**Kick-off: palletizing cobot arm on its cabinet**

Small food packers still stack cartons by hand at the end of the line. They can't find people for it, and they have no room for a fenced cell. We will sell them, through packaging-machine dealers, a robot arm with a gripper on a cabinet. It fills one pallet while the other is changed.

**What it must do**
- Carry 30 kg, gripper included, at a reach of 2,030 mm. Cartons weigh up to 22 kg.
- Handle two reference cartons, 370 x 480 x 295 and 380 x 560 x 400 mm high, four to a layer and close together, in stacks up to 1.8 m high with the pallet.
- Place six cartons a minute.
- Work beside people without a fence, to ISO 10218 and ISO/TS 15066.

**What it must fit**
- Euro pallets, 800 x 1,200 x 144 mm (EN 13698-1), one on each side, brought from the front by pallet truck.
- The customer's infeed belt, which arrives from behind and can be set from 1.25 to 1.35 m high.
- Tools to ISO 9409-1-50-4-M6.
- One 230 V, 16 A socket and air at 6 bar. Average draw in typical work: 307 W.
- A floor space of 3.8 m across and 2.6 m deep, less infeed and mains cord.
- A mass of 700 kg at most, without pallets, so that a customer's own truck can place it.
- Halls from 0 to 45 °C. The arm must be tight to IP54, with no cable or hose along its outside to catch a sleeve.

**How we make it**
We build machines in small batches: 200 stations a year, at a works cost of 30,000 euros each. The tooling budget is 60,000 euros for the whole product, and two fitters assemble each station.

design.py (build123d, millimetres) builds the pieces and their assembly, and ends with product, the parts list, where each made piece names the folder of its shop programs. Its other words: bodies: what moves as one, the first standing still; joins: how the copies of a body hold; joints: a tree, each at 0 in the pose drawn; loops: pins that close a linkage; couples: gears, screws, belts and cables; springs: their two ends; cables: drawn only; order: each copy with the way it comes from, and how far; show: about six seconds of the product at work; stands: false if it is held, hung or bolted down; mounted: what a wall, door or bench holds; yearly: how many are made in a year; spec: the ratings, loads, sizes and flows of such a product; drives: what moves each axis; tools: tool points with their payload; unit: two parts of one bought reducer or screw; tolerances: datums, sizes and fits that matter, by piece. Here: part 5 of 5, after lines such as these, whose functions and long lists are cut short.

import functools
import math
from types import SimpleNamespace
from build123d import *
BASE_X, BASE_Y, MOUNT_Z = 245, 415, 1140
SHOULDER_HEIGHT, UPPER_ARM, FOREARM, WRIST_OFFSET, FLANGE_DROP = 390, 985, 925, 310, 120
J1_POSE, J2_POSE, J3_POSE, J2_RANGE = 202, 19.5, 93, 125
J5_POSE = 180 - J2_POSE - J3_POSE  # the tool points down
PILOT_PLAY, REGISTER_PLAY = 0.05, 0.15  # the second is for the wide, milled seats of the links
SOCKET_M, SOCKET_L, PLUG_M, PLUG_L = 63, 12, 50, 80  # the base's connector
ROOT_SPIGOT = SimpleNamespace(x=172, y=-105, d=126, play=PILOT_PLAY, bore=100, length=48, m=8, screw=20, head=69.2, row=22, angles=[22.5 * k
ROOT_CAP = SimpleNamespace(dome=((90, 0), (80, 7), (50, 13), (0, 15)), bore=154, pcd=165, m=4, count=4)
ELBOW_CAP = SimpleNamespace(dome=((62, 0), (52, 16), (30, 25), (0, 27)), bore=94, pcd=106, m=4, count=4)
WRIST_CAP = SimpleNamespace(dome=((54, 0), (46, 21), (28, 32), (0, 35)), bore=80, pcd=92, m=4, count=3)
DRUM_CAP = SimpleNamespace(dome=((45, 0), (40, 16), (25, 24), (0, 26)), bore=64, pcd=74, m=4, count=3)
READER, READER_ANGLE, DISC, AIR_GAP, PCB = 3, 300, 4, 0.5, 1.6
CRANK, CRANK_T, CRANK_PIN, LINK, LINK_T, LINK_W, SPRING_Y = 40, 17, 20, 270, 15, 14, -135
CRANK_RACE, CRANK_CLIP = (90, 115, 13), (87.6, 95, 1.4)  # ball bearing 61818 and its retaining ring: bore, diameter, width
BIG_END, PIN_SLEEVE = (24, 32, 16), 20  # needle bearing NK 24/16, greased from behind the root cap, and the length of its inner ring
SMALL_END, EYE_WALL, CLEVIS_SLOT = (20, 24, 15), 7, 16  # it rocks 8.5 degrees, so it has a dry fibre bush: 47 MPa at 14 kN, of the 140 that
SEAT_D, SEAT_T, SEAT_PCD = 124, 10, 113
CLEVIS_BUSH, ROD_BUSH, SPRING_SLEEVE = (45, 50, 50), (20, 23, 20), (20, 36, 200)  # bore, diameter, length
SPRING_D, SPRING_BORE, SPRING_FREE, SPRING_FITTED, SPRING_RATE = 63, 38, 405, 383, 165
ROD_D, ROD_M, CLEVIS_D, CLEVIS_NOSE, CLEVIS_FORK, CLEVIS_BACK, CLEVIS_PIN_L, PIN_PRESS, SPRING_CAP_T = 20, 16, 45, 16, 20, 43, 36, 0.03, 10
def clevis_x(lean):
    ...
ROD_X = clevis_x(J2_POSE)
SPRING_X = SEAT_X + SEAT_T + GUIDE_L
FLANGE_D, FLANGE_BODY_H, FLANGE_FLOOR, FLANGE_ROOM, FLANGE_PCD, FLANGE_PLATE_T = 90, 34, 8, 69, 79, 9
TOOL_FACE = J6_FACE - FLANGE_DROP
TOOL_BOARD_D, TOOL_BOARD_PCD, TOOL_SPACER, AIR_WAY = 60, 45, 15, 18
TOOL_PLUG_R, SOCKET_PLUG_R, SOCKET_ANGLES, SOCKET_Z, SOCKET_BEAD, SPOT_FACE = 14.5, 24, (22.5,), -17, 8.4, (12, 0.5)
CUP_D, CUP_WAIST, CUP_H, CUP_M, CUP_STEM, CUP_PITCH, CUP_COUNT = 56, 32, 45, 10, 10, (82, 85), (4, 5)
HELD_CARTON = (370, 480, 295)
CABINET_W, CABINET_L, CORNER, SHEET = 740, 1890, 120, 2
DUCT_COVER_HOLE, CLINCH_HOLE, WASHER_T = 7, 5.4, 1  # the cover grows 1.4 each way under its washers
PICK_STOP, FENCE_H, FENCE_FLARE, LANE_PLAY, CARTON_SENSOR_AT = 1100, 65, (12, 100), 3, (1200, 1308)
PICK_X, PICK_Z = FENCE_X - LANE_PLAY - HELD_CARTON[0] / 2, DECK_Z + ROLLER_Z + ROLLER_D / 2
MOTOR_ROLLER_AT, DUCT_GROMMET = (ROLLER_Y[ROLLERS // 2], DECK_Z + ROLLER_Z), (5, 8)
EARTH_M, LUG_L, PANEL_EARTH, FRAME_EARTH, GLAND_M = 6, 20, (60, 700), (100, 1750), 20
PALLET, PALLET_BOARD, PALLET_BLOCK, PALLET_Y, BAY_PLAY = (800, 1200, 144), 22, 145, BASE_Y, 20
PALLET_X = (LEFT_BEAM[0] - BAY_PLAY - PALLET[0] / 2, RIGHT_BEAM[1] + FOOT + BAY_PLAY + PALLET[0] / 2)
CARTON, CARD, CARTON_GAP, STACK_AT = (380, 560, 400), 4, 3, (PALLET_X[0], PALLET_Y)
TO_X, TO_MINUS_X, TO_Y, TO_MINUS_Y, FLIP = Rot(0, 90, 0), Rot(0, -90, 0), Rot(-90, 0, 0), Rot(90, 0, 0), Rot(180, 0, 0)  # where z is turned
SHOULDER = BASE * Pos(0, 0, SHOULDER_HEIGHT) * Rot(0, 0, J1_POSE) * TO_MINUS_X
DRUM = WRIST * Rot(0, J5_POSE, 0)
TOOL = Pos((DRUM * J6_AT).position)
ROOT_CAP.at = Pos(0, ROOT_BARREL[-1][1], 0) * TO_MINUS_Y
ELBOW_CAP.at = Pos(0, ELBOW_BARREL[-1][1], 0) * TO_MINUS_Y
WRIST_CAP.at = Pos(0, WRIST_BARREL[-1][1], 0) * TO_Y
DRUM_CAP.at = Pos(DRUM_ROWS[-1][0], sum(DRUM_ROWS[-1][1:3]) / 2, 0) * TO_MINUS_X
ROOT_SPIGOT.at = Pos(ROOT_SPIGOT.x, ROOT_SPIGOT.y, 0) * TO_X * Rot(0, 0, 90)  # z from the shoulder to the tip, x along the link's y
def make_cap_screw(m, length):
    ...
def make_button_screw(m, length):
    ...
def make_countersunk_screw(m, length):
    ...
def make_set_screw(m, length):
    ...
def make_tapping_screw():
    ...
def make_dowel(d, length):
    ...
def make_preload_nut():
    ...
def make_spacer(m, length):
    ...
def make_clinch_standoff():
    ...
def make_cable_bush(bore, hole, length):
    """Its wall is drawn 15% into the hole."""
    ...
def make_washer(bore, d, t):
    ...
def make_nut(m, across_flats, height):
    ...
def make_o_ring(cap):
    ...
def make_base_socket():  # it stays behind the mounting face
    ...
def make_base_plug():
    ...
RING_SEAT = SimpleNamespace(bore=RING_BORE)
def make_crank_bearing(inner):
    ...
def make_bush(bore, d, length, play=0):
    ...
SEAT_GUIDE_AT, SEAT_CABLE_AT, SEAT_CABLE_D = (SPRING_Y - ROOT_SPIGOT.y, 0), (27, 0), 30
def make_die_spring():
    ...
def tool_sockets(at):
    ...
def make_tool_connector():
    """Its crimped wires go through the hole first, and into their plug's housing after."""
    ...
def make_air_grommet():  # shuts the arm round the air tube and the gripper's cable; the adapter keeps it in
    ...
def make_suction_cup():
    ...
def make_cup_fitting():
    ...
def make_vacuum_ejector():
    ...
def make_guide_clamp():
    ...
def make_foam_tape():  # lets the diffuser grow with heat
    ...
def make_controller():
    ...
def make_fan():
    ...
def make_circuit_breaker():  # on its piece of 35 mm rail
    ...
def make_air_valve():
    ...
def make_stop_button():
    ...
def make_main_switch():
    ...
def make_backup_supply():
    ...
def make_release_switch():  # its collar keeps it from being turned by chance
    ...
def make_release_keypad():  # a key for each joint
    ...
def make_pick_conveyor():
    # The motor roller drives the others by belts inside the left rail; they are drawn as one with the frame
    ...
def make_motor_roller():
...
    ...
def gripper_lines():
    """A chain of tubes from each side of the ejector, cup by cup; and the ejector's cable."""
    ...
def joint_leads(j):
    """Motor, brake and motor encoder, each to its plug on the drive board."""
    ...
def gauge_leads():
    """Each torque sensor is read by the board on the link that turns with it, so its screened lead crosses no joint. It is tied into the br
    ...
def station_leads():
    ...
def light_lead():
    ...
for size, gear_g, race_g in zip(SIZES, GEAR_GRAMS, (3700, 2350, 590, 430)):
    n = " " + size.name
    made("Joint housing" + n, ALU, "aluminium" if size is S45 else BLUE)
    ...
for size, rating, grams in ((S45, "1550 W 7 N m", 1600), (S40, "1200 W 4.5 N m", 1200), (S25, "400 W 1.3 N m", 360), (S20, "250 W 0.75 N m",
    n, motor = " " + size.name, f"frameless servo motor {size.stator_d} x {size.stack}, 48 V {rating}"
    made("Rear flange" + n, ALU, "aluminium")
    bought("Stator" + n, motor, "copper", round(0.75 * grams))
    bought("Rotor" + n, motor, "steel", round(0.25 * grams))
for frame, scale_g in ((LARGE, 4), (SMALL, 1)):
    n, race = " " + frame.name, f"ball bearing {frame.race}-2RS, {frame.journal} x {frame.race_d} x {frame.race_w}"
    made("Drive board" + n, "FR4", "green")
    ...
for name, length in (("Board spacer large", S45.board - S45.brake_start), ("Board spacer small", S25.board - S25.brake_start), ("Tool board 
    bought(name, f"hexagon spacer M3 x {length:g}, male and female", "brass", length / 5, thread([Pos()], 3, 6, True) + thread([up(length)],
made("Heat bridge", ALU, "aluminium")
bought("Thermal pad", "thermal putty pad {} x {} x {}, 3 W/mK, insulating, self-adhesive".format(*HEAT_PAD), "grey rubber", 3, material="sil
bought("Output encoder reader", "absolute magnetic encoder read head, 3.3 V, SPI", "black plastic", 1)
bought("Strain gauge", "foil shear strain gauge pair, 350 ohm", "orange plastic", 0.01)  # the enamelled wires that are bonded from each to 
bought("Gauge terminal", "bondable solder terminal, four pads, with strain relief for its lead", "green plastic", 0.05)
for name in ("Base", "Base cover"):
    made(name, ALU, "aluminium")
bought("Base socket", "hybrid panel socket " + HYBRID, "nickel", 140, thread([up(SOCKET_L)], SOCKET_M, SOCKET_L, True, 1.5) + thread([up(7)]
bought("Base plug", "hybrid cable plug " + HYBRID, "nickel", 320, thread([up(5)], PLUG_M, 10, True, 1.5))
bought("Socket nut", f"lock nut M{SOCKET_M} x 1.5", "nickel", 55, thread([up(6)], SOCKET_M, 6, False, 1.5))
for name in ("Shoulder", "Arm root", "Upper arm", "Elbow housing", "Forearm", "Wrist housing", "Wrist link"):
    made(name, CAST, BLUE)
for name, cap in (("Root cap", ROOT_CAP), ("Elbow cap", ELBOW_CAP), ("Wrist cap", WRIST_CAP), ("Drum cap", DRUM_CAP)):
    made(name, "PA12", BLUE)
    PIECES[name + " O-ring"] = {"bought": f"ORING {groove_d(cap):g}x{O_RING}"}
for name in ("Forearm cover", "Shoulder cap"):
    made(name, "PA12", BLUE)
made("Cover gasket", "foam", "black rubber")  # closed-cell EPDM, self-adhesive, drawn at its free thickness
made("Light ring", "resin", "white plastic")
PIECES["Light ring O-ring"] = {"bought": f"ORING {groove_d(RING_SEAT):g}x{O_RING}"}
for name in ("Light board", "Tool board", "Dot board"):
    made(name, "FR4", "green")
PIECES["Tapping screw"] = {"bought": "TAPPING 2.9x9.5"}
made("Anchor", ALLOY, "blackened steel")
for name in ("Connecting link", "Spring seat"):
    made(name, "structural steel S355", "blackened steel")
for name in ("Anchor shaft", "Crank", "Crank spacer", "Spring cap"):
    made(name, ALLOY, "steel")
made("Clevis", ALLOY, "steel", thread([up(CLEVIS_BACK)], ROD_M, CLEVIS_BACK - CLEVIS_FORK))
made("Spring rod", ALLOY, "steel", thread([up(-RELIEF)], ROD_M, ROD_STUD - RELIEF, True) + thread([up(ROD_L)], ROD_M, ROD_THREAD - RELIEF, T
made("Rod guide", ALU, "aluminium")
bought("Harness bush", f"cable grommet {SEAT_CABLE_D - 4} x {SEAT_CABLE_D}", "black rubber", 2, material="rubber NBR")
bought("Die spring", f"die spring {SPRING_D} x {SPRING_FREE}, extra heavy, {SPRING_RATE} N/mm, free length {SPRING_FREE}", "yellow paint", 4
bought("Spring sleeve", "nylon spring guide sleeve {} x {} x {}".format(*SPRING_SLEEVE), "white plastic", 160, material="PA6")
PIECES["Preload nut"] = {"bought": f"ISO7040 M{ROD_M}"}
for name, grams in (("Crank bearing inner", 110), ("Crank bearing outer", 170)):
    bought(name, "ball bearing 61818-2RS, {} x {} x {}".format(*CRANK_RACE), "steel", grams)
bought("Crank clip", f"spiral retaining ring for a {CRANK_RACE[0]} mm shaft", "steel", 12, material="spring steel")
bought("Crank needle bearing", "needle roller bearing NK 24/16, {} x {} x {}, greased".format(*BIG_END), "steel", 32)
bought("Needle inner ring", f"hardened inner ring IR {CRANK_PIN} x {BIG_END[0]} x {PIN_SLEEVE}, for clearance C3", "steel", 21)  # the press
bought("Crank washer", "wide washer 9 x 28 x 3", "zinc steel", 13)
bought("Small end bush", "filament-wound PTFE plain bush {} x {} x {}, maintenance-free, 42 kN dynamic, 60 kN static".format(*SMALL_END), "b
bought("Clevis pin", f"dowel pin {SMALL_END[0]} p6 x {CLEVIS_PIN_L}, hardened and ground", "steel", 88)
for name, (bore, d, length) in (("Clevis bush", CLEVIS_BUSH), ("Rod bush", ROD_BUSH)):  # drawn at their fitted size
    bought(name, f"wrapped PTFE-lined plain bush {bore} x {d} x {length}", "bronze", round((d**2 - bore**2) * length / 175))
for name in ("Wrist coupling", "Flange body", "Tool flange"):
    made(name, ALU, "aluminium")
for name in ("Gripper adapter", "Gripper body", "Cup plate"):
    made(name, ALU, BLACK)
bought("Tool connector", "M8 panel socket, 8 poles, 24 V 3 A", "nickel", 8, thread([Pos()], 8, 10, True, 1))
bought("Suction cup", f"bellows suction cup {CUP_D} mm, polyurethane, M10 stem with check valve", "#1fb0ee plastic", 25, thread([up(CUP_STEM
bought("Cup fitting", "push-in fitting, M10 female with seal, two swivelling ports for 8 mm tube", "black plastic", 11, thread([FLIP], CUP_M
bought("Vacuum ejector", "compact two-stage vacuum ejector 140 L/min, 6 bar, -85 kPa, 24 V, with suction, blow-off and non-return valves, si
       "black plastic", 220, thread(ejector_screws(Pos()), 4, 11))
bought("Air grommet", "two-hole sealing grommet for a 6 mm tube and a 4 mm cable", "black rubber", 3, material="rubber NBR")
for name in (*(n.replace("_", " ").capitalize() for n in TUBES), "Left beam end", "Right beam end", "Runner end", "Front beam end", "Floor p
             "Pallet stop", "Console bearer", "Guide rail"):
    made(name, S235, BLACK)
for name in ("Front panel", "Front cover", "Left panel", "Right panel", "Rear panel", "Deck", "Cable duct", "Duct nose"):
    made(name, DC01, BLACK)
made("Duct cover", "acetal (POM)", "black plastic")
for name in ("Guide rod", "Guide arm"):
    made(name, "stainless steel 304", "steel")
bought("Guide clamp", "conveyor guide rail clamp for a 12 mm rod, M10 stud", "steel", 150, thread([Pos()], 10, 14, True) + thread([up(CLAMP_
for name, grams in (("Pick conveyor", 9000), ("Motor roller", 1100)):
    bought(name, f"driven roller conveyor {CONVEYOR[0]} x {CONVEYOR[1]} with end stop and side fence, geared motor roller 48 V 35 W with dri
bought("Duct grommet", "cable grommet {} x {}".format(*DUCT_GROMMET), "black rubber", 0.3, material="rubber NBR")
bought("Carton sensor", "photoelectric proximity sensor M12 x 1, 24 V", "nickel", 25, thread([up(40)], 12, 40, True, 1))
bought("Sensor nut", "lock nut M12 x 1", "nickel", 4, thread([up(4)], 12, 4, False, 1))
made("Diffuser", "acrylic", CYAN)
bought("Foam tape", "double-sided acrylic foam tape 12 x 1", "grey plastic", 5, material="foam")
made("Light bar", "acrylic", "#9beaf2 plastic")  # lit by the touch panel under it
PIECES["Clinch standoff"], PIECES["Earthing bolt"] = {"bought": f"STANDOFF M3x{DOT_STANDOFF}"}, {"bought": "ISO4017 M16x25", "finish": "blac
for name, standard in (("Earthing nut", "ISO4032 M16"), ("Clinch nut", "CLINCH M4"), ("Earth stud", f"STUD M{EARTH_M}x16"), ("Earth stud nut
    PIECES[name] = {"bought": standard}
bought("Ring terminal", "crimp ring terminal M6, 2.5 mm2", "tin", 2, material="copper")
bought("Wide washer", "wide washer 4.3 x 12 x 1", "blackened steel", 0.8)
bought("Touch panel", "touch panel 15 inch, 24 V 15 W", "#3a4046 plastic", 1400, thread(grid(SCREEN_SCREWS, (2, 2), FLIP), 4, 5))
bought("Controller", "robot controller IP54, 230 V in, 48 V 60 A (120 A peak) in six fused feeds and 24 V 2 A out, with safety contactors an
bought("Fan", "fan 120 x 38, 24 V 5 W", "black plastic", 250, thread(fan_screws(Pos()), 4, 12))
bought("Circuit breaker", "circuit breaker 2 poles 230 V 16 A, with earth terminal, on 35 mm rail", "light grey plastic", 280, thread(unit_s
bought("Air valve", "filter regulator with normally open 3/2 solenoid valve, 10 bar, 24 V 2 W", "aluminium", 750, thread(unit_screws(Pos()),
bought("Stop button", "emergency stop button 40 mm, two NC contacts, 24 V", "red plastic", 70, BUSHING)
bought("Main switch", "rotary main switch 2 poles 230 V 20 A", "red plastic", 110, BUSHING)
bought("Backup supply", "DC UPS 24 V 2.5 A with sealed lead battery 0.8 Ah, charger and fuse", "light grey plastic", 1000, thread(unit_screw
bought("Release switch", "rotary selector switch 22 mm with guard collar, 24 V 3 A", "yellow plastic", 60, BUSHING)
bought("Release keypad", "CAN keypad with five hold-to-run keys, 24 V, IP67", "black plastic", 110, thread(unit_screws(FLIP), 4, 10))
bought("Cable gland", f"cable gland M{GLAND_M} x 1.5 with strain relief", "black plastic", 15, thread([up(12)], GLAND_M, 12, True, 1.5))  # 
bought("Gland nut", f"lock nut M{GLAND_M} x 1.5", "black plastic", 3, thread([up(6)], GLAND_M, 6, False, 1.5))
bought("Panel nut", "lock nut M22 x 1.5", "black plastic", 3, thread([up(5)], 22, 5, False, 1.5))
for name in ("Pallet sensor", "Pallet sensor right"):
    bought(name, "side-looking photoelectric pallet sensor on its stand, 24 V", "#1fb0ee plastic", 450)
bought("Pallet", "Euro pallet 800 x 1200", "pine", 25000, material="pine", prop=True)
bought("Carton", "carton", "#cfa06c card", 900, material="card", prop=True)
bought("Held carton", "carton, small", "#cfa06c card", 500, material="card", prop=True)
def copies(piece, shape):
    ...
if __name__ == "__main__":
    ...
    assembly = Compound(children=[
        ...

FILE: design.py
        *copies("Wide washer", make_washer(4.3, 12, WASHER_T)),  # Wide washer
        *copies("Controller", make_controller()),  # Controller
        *copies("Carton sensor", make_carton_sensor()),  # Carton sensor
        *copies("Sensor nut", make_nut(12, 17, 4)),  # Sensor nut
        *copies("Pick conveyor", make_pick_conveyor()),  # Pick conveyor
        *copies("Motor roller", make_motor_roller()),  # Motor roller
        *copies("Duct grommet", make_cable_bush(*DUCT_GROMMET, SHEET + 1)),  # Duct grommet
        *copies("Guide clamp", make_guide_clamp()),  # Guide clamp
        *copies("Dowel 6x12", make_dowel(6, 12)),  # Dowel 6x12
        *copies("Base socket", make_base_socket()),  # Base socket
        *copies("Socket nut", make_nut(SOCKET_M, 70, 6)),  # Socket nut
        *copies("Base plug", make_base_plug()),  # Base plug
        *copies("Clevis bush", make_bush(*CLEVIS_BUSH, PILOT_PLAY)),  # Clevis bush
        *copies("Clevis pin", make_dowel(SMALL_END[0] + PIN_PRESS, CLEVIS_PIN_L)),  # Clevis pin
        *copies("Crank bearing inner", make_crank_bearing(True)),  # Crank bearing inner
        *copies("Crank bearing outer", make_crank_bearing(False)),  # Crank bearing outer
        *copies("Crank clip", make_washer(*CRANK_CLIP)),  # Crank clip
        *copies("Crank needle bearing", make_bush(*BIG_END, PILOT_PLAY)),  # Crank needle bearing
        *copies("Needle inner ring", make_bush(CRANK_PIN, BIG_END[0], PIN_SLEEVE)),  # Needle inner ring
        *copies("Crank washer", make_washer(9, 28, 3)),  # Crank washer
        *copies("Small end bush", make_bush(*SMALL_END, PILOT_PLAY + PIN_PRESS)),  # Small end bush
        *copies("Rod bush", make_bush(*ROD_BUSH, 2 * PILOT_PLAY)),  # Rod bush
        *copies("Spring sleeve", make_bush(*SPRING_SLEEVE, -0.1)),  # Spring sleeve
        *copies("Harness bush", make_cable_bush(SEAT_CABLE_D - 4, SEAT_CABLE_D, SEAT_T + 1)),  # Harness bush
        *copies("Die spring", make_die_spring()),  # Die spring
        *copies("Preload nut", make_preload_nut()),  # Preload nut
        *copies("Dowel 4x8", make_dowel(4, 8)),  # Dowel 4x8
        *copies("Suction cup", make_suction_cup()),  # Suction cup
        *copies("Cup fitting", make_cup_fitting()),  # Cup fitting
        *copies("Tool connector", make_tool_connector()),  # Tool connector
        *copies("Tool board spacer", make_spacer(3, TOOL_SPACER)),  # Tool board spacer
        *copies("Air grommet", make_air_grommet()),  # Air grommet
        *copies("Vacuum ejector", make_vacuum_ejector()),  # Vacuum ejector
        *copies("Light ring O-ring", make_o_ring(RING_SEAT)),  # Light ring O-ring
        *copies("Root cap O-ring", make_o_ring(ROOT_CAP)),  # Root cap O-ring
        *copies("Elbow cap O-ring", make_o_ring(ELBOW_CAP)),  # Elbow cap O-ring
        *copies("Wrist cap O-ring", make_o_ring(WRIST_CAP)),  # Wrist cap O-ring
        *copies("Drum cap O-ring", make_o_ring(DRUM_CAP)),  # Drum cap O-ring
        *copies("Foam tape", make_foam_tape()),  # Foam tape
        *copies("Clinch standoff", make_clinch_standoff()),  # Clinch standoff
        *copies("Main switch", make_main_switch()),  # Main switch
        *copies("Panel nut", make_nut(22, 27, 5)),  # Panel nut
        *copies("Cable gland", make_cable_gland()),  # Cable gland
        *copies("Gland nut", make_nut(GLAND_M, 26, 6)),  # Gland nut
        *copies("Fan", make_fan()),  # Fan
        *copies("Circuit breaker", make_circuit_breaker()),  # Circuit breaker
        *copies("Backup supply", make_backup_supply()),  # Backup supply
        *copies("Release switch", make_release_switch()),  # Release switch
        *copies("Release keypad", make_release_keypad()),  # Release keypad
        *copies("Air valve", make_air_valve()),  # Air valve
        *copies("Stop button", make_stop_button()),  # Stop button
        *copies("Pallet", make_pallet()),  # Pallet
        *copies("Carton", make_carton()),  # Carton
        *copies("Pallet sensor", make_pallet_sensor(1)),  # Pallet sensor
        *copies("Pallet sensor right", make_pallet_sensor(-1)),  # Pallet sensor right
        *copies("Held carton", make_carton(HELD_CARTON)),  # Held carton
        *copies("Cap screw M4x16", make_cap_screw(4, 16)),  # Cap screw M4x16
        *copies("Cap screw M4x20", make_cap_screw(4, 20)),  # Cap screw M4x20
        *copies("Cap screw M2.5x8", make_cap_screw(2.5, 8)),  # Cap screw M2.5x8
        *copies("Cap screw M8x30", make_cap_screw(8, 30)),  # Cap screw M8x30
        *copies("Cap screw M3x6", make_cap_screw(3, 6)),  # Cap screw M3x6
        *copies("Cap screw M6x25", make_cap_screw(6, 25)),  # Cap screw M6x25
        *copies("Cap screw M3x16", make_cap_screw(3, 16)),  # Cap screw M3x16
        *copies("Cap screw M3x12", make_cap_screw(3, 12)),  # Cap screw M3x12
        *copies("Cap screw M3x30", make_cap_screw(3, 30)),  # Cap screw M3x30
        *copies("Button screw M4x20", make_button_screw(4, 20)),  # Button screw M4x20
        *copies("Button screw M4x6", make_button_screw(4, 6)),  # Button screw M4x6
        *copies("Button screw M5x10", make_button_screw(5, 10)),  # Button screw M5x10
        *copies("Cap screw M8x35", make_cap_screw(8, 35)),  # Cap screw M8x35
        *copies("Button screw M8x12", make_button_screw(8, 12)),  # Button screw M8x12
        *copies("Cap screw M8x45", make_cap_screw(8, 45)),  # Cap screw M8x45
        *copies("Cap screw M10x25", make_cap_screw(10, 25)),  # Cap screw M10x25
        *copies("Cap screw M8x80", make_cap_screw(8, 80)),  # Cap screw M8x80
        *copies("Cap screw M12x45", make_cap_screw(12, 45)),  # Cap screw M12x45
        *copies("Cap screw M8x55", make_cap_screw(8, 55)),  # Cap screw M8x55
        *copies("Set screw M6x12", make_set_screw(6, 12)),  # Set screw M6x12
        *copies("Cap screw M5x20", make_cap_screw(5, 20)),  # Cap screw M5x20
        *copies("Countersunk screw M8x20", make_countersunk_screw(8, 20)),  # Countersunk screw M8x20
        *copies("Countersunk screw M8x25", make_countersunk_screw(8, 25)),  # Countersunk screw M8x25
        *copies("Cap screw M6x45", make_cap_screw(6, 45)),  # Cap screw M6x45
        *copies("Countersunk screw M5x16", make_countersunk_screw(5, 16)),  # Countersunk screw M5x16
        *copies("Countersunk screw M6x20", make_countersunk_screw(6, 20)),  # Countersunk screw M6x20
        *copies("Cap screw M6x30", make_cap_screw(6, 30)),  # Cap screw M6x30
        *copies("Cap screw M4x70", make_cap_screw(4, 70)),  # Cap screw M4x70
        *copies("Cap screw M5x25", make_cap_screw(5, 25)),  # Cap screw M5x25
        *copies("Cap screw M4x25", make_cap_screw(4, 25)),  # Cap screw M4x25
        *copies("Cap screw M4x12", make_cap_screw(4, 12)),  # Cap screw M4x12
        *copies("Button screw M4x12", make_button_screw(4, 12)),  # Button screw M4x12
        *copies("Tapping screw", make_tapping_screw()),  # Tapping screw
        *copies("Button screw M4x10", make_button_screw(4, 10)),  # Button screw M4x10
    ])

# Range either way, pose as drawn, rated and peak torque in N m, degrees a second.
# Rated: the motor's torque times the ratio and about 0.7; peak: the gear's repeated peak. With the arm level the spring takes 410 N m off J2.
# With 30 kg, gripper included, J2 is left with 710 N m at most; its gear bears 820 N m on average.
# J5 stops before the gripper or its carton can strike the forearm.
AXES = {"J1": (360, J1_POSE - 270, 520, 1140, 100), "J2": (J2_RANGE, J2_POSE, 780, 1140, 80), "J3": (160, J3_POSE, 470, 840, 80), "J5": (140, J5_POSE, 87, 200, 200), "J6": (360, 0, 25, 70, 360)}
LEVEL = way(SHOULDER * TO_Y)


def reach_to(x, y, z, turn=0):
    """The joint values that put the held carton's underside on a point, square to the cabinet or turned."""
    dx, dy = x - BASE_X, y - BASE_Y
    out = math.sqrt(dx**2 + dy**2 - WRIST_OFFSET**2)
    swing = (math.degrees(math.atan2(dy, dx) + math.atan2(WRIST_OFFSET, out))) % 360 - J1_POSE
    rise = z + HELD_CARTON[2] + CUP_H + (DRUM.position.Z - CUPS.position.Z) - SHOULDER.position.Z
    bend = math.acos((out**2 + rise**2 - UPPER_ARM**2 - FOREARM**2) / (2 * UPPER_ARM * FOREARM))
    lean = math.degrees(math.atan2(out, rise) - math.atan2(FOREARM * math.sin(bend), UPPER_ARM + FOREARM * math.cos(bend))) - J2_POSE
    elbow = math.degrees(bend) - J3_POSE
    return {name: round(v, 2) for name, v in zip(AXES, (swing, lean, elbow, -lean - elbow, turn - swing))}


PICK = (PICK_X, PICK_STOP + HELD_CARTON[1] / 2 + 2, PICK_Z + 2)
PATTERN = [(side + CARTON_GAP) / 2 for side in HELD_CARTON[:2]]  # four cartons a layer, round the pallet's middle
FAR_LEFT = (PALLET_X[0] - PATTERN[0], PALLET_Y + PATTERN[1], PALLET[2] + 2 * CARTON[2] + 2)
FAR_RIGHT = (PALLET_X[1] + PATTERN[0], PALLET_Y + PATTERN[1], PALLET[2] + 2)


def visit(x, y, z, swing, dip):
    return [{"move": reach_to(x, y, height), "seconds": seconds} for height, seconds in ((1480, swing), (z, dip), (1480, dip))]


def register(p, d, size):
    """A spigot or its socket, held to a fit and measured from its shoulder."""
    return {"datums": [point(p.at, p.d / 2 + 3)], "features": [{"at": point(p.at, d / 2, 0, p.row / 2), "size": size}]}


product = {
    "name": "Five-axis palletizing cobot arm on cabinet",
    "yearly": 200,
    "pieces": PIECES,
    "bodies": BODIES,
    "joins": JOINS,
    "joints": [
        *[{"name": j.tag, "type": "hinge", "on": j.on, "moves": j.moves, "at": point(j.case), "axis": [0, 0, 1] if j in (J1, J6) else LEVEL,
           "range": [side * AXES[j.tag][0] - AXES[j.tag][1] for side in (-1, 1)]} for j in JOINTS],
        *[{"name": j.tag + " rotor", "type": "hinge", "on": j.on, "moves": j.tag + " rotor", "at": point(j.case, 0, 0, j.s.rotor_start), "axis": [0, 0, 1] if j in (J1, J6) else LEVEL} for j in JOINTS],
        {"name": "spring rod", "type": "slide", "on": "upper arm", "moves": "spring rod", "at": point(ROD_AT, 0, 0, ROD_X), "axis": way(ROD_AT),
         "range": [math.floor(clevis_x(J2_RANGE) - ROD_X), math.ceil(clevis_x(0) - ROD_X)]},
        {"name": "connecting link", "type": "hinge", "on": "spring rod", "moves": "connecting link", "at": point(ROD_AT, 0, 0, ROD_X), "axis": LEVEL},
        {"name": "infeed", "type": "hinge", "on": "station", "moves": "motor roller", "at": point(MOTOR_ROLLER), "axis": [1, 0, 0]}],
    "loops": [{"between": ["connecting link", "shoulder"], "at": point(CRANK_PIN_AT), "axis": LEVEL}],
    "couples": [{"follows": j.tag + " rotor", "drive": j.tag, "ratio": -j.s.ratio, "between": j.cam + j.flexspline, "unit": True} for j in JOINTS],
    "springs": [{"copy": "Die spring-1", "from": ["upper arm", point(ROD_AT, 0, 0, SPRING_X)], "to": ["spring rod", point(ROD_AT, 0, 0, SPRING_X + SPRING_FITTED)]}],
    "drives": [{"joint": j.tag, "by": j.stator + j.rotor, "rated": AXES[j.tag][2], "peak": AXES[j.tag][3], "speed": AXES[j.tag][4], "brake": True} for j in JOINTS]
              + [{"joint": "infeed", "by": ["Pick conveyor-1", "Motor roller-1"], "rated": 0.8, "peak": 2, "speed": 1080}],  # 50 N at 0.3 m/s; a carton of 25 kg takes 15 N
    "tools": [{"on": "Tool flange-1", "at": point(TOOL, 0, 0, TOOL_FACE), "payload_kg": 30}],
    # Mains, 230 V 16 A: cord, gland, main switch, breaker, controller.
    # Earth: two yellow leads from the breaker's earth terminal to the studs of rear panel and frame; the other panels are bonded by their screws, on bare seats
    # 48 V, 60 A lasting and 120 A for three seconds (all five motors at their rating take 103 A): from the controller's two safety contactors by the black trunk to the base's socket.
    # Five orange feeds, each fused in the controller: J1 and J2 (4 mm2, 35 A each), J3 (2.5 mm2, 25 A), J5 and J6 (1.5 mm2, 16 A slow each, into XT30 plugs for 15 A lasting and 30 A at peak).
    # J5's feed (10 A rated, 23 A peak) ends at its board, whose onward plug is capped. J6's (7 A rated, 16 A peak) passes that board, and goes on from its own to the tool board.
    # CAN bus and the two stop channels: the green lead, from the socket and from board to board. Either stop button's two contacts open the contactors, and the brakes close by spring.
    # A sixth feed behind the contactors (2 A) and a run signal reach the motor roller by its black cable; it runs until the carton sensor has seen a carton for half a second.
    # Brake release, 24 V 0.6 A for an hour (red leads): backup supply, release switch, keypad, base's plug, and a sixth core of the green lead to a diode on each drive board, past mains, controller and contactors.
    # While a key is held, that joint's board lifts its brake and shorts its windings, so that the link is pushed aside by hand and sinks only slowly.
    # Each drive board: three phases to its stator, a pulsed 24 V output to its brake, an input for its motor encoder (black leads); the output encoder's reader is on the board.
    # Strain gauges (white leads): the board of J2 reads those of J1, and so on to the tool board, which reads those of J6; the readings go by the bus.
    # 12 V 0.1 A: from the board of J2 to the light board. 24 V 3 A: from the tool board to the tool connector and the ejector, with three inputs and three outputs each and no serial line
    # 24 V 2 A from the controller, 1.7 A drawn (grey leads): touch panel, two fans, two dot boards, air valve, stop buttons, the backup supply's charger; four pallet sensors and the carton sensor on its inputs (black leads).
    # Ejector: its black cable comes from the tool board, beside the air tube, and is plugged together in the hand hole; two outputs shut off suction and blow off, and the vacuum switch on an input must show -60 kPa before the arm lifts.
    # Air, 6 bar: the blue tube, from the valve by the base's socket through all five joints to the ejector; vacuum from there to the cups.
    "cables": [*arm_lines(), *[cable for j in JOINTS for cable in joint_leads(j)], *gauge_leads(), light_lead(), *station_leads(), *gripper_lines(),
               *[lead(2, "black rubber", via("tool", at, (0, 0, -10), *[(x, 0, SOCKET_PLUG_R + SPOT_FACE[1] - FLANGE_D / 2) for x in (0, SOCKET_Z - TOOL_BOARD_Z - PCB)])) for at in tool_sockets(TOOL)]],
    "tolerances": {"Arm root": register(ROOT_SPIGOT, ROOT_SPIGOT.d - ROOT_SPIGOT.play, "h7"), "Upper arm": register(ROOT_SPIGOT, ROOT_SPIGOT.d, "H7")},
    "order": ORDER,
    "show": [{"light": True, "seconds": 0.3}, {"move": {"infeed": 320}, "seconds": 0.3, "steady": True},
             *visit(*PICK, 1.4, 0.5), *visit(*FAR_LEFT, 1.2, 0.7), *visit(*PICK, 1.2, 0.5), *visit(*FAR_RIGHT, 1.4, 1.4)],
    "stands": False,  # it is anchored to the floor
    "mounted": ["Anchor foot-1", "Anchor foot-2", "Anchor foot-3", "Left beam-1", "Right beam-1", "Runner-1", "Guide rail-1", "Guide rail-2", "Pallet-1", "Pallet-2"],  # feet and rails are anchored; beams and pallets only rest on the floor
    "spec": {"grams": 608000, "volts": 230, "watts": 307, "ambient": 45, "celsius": [0, 45], "mates": [["Tool flange-1", "PCD 50"]]},
}
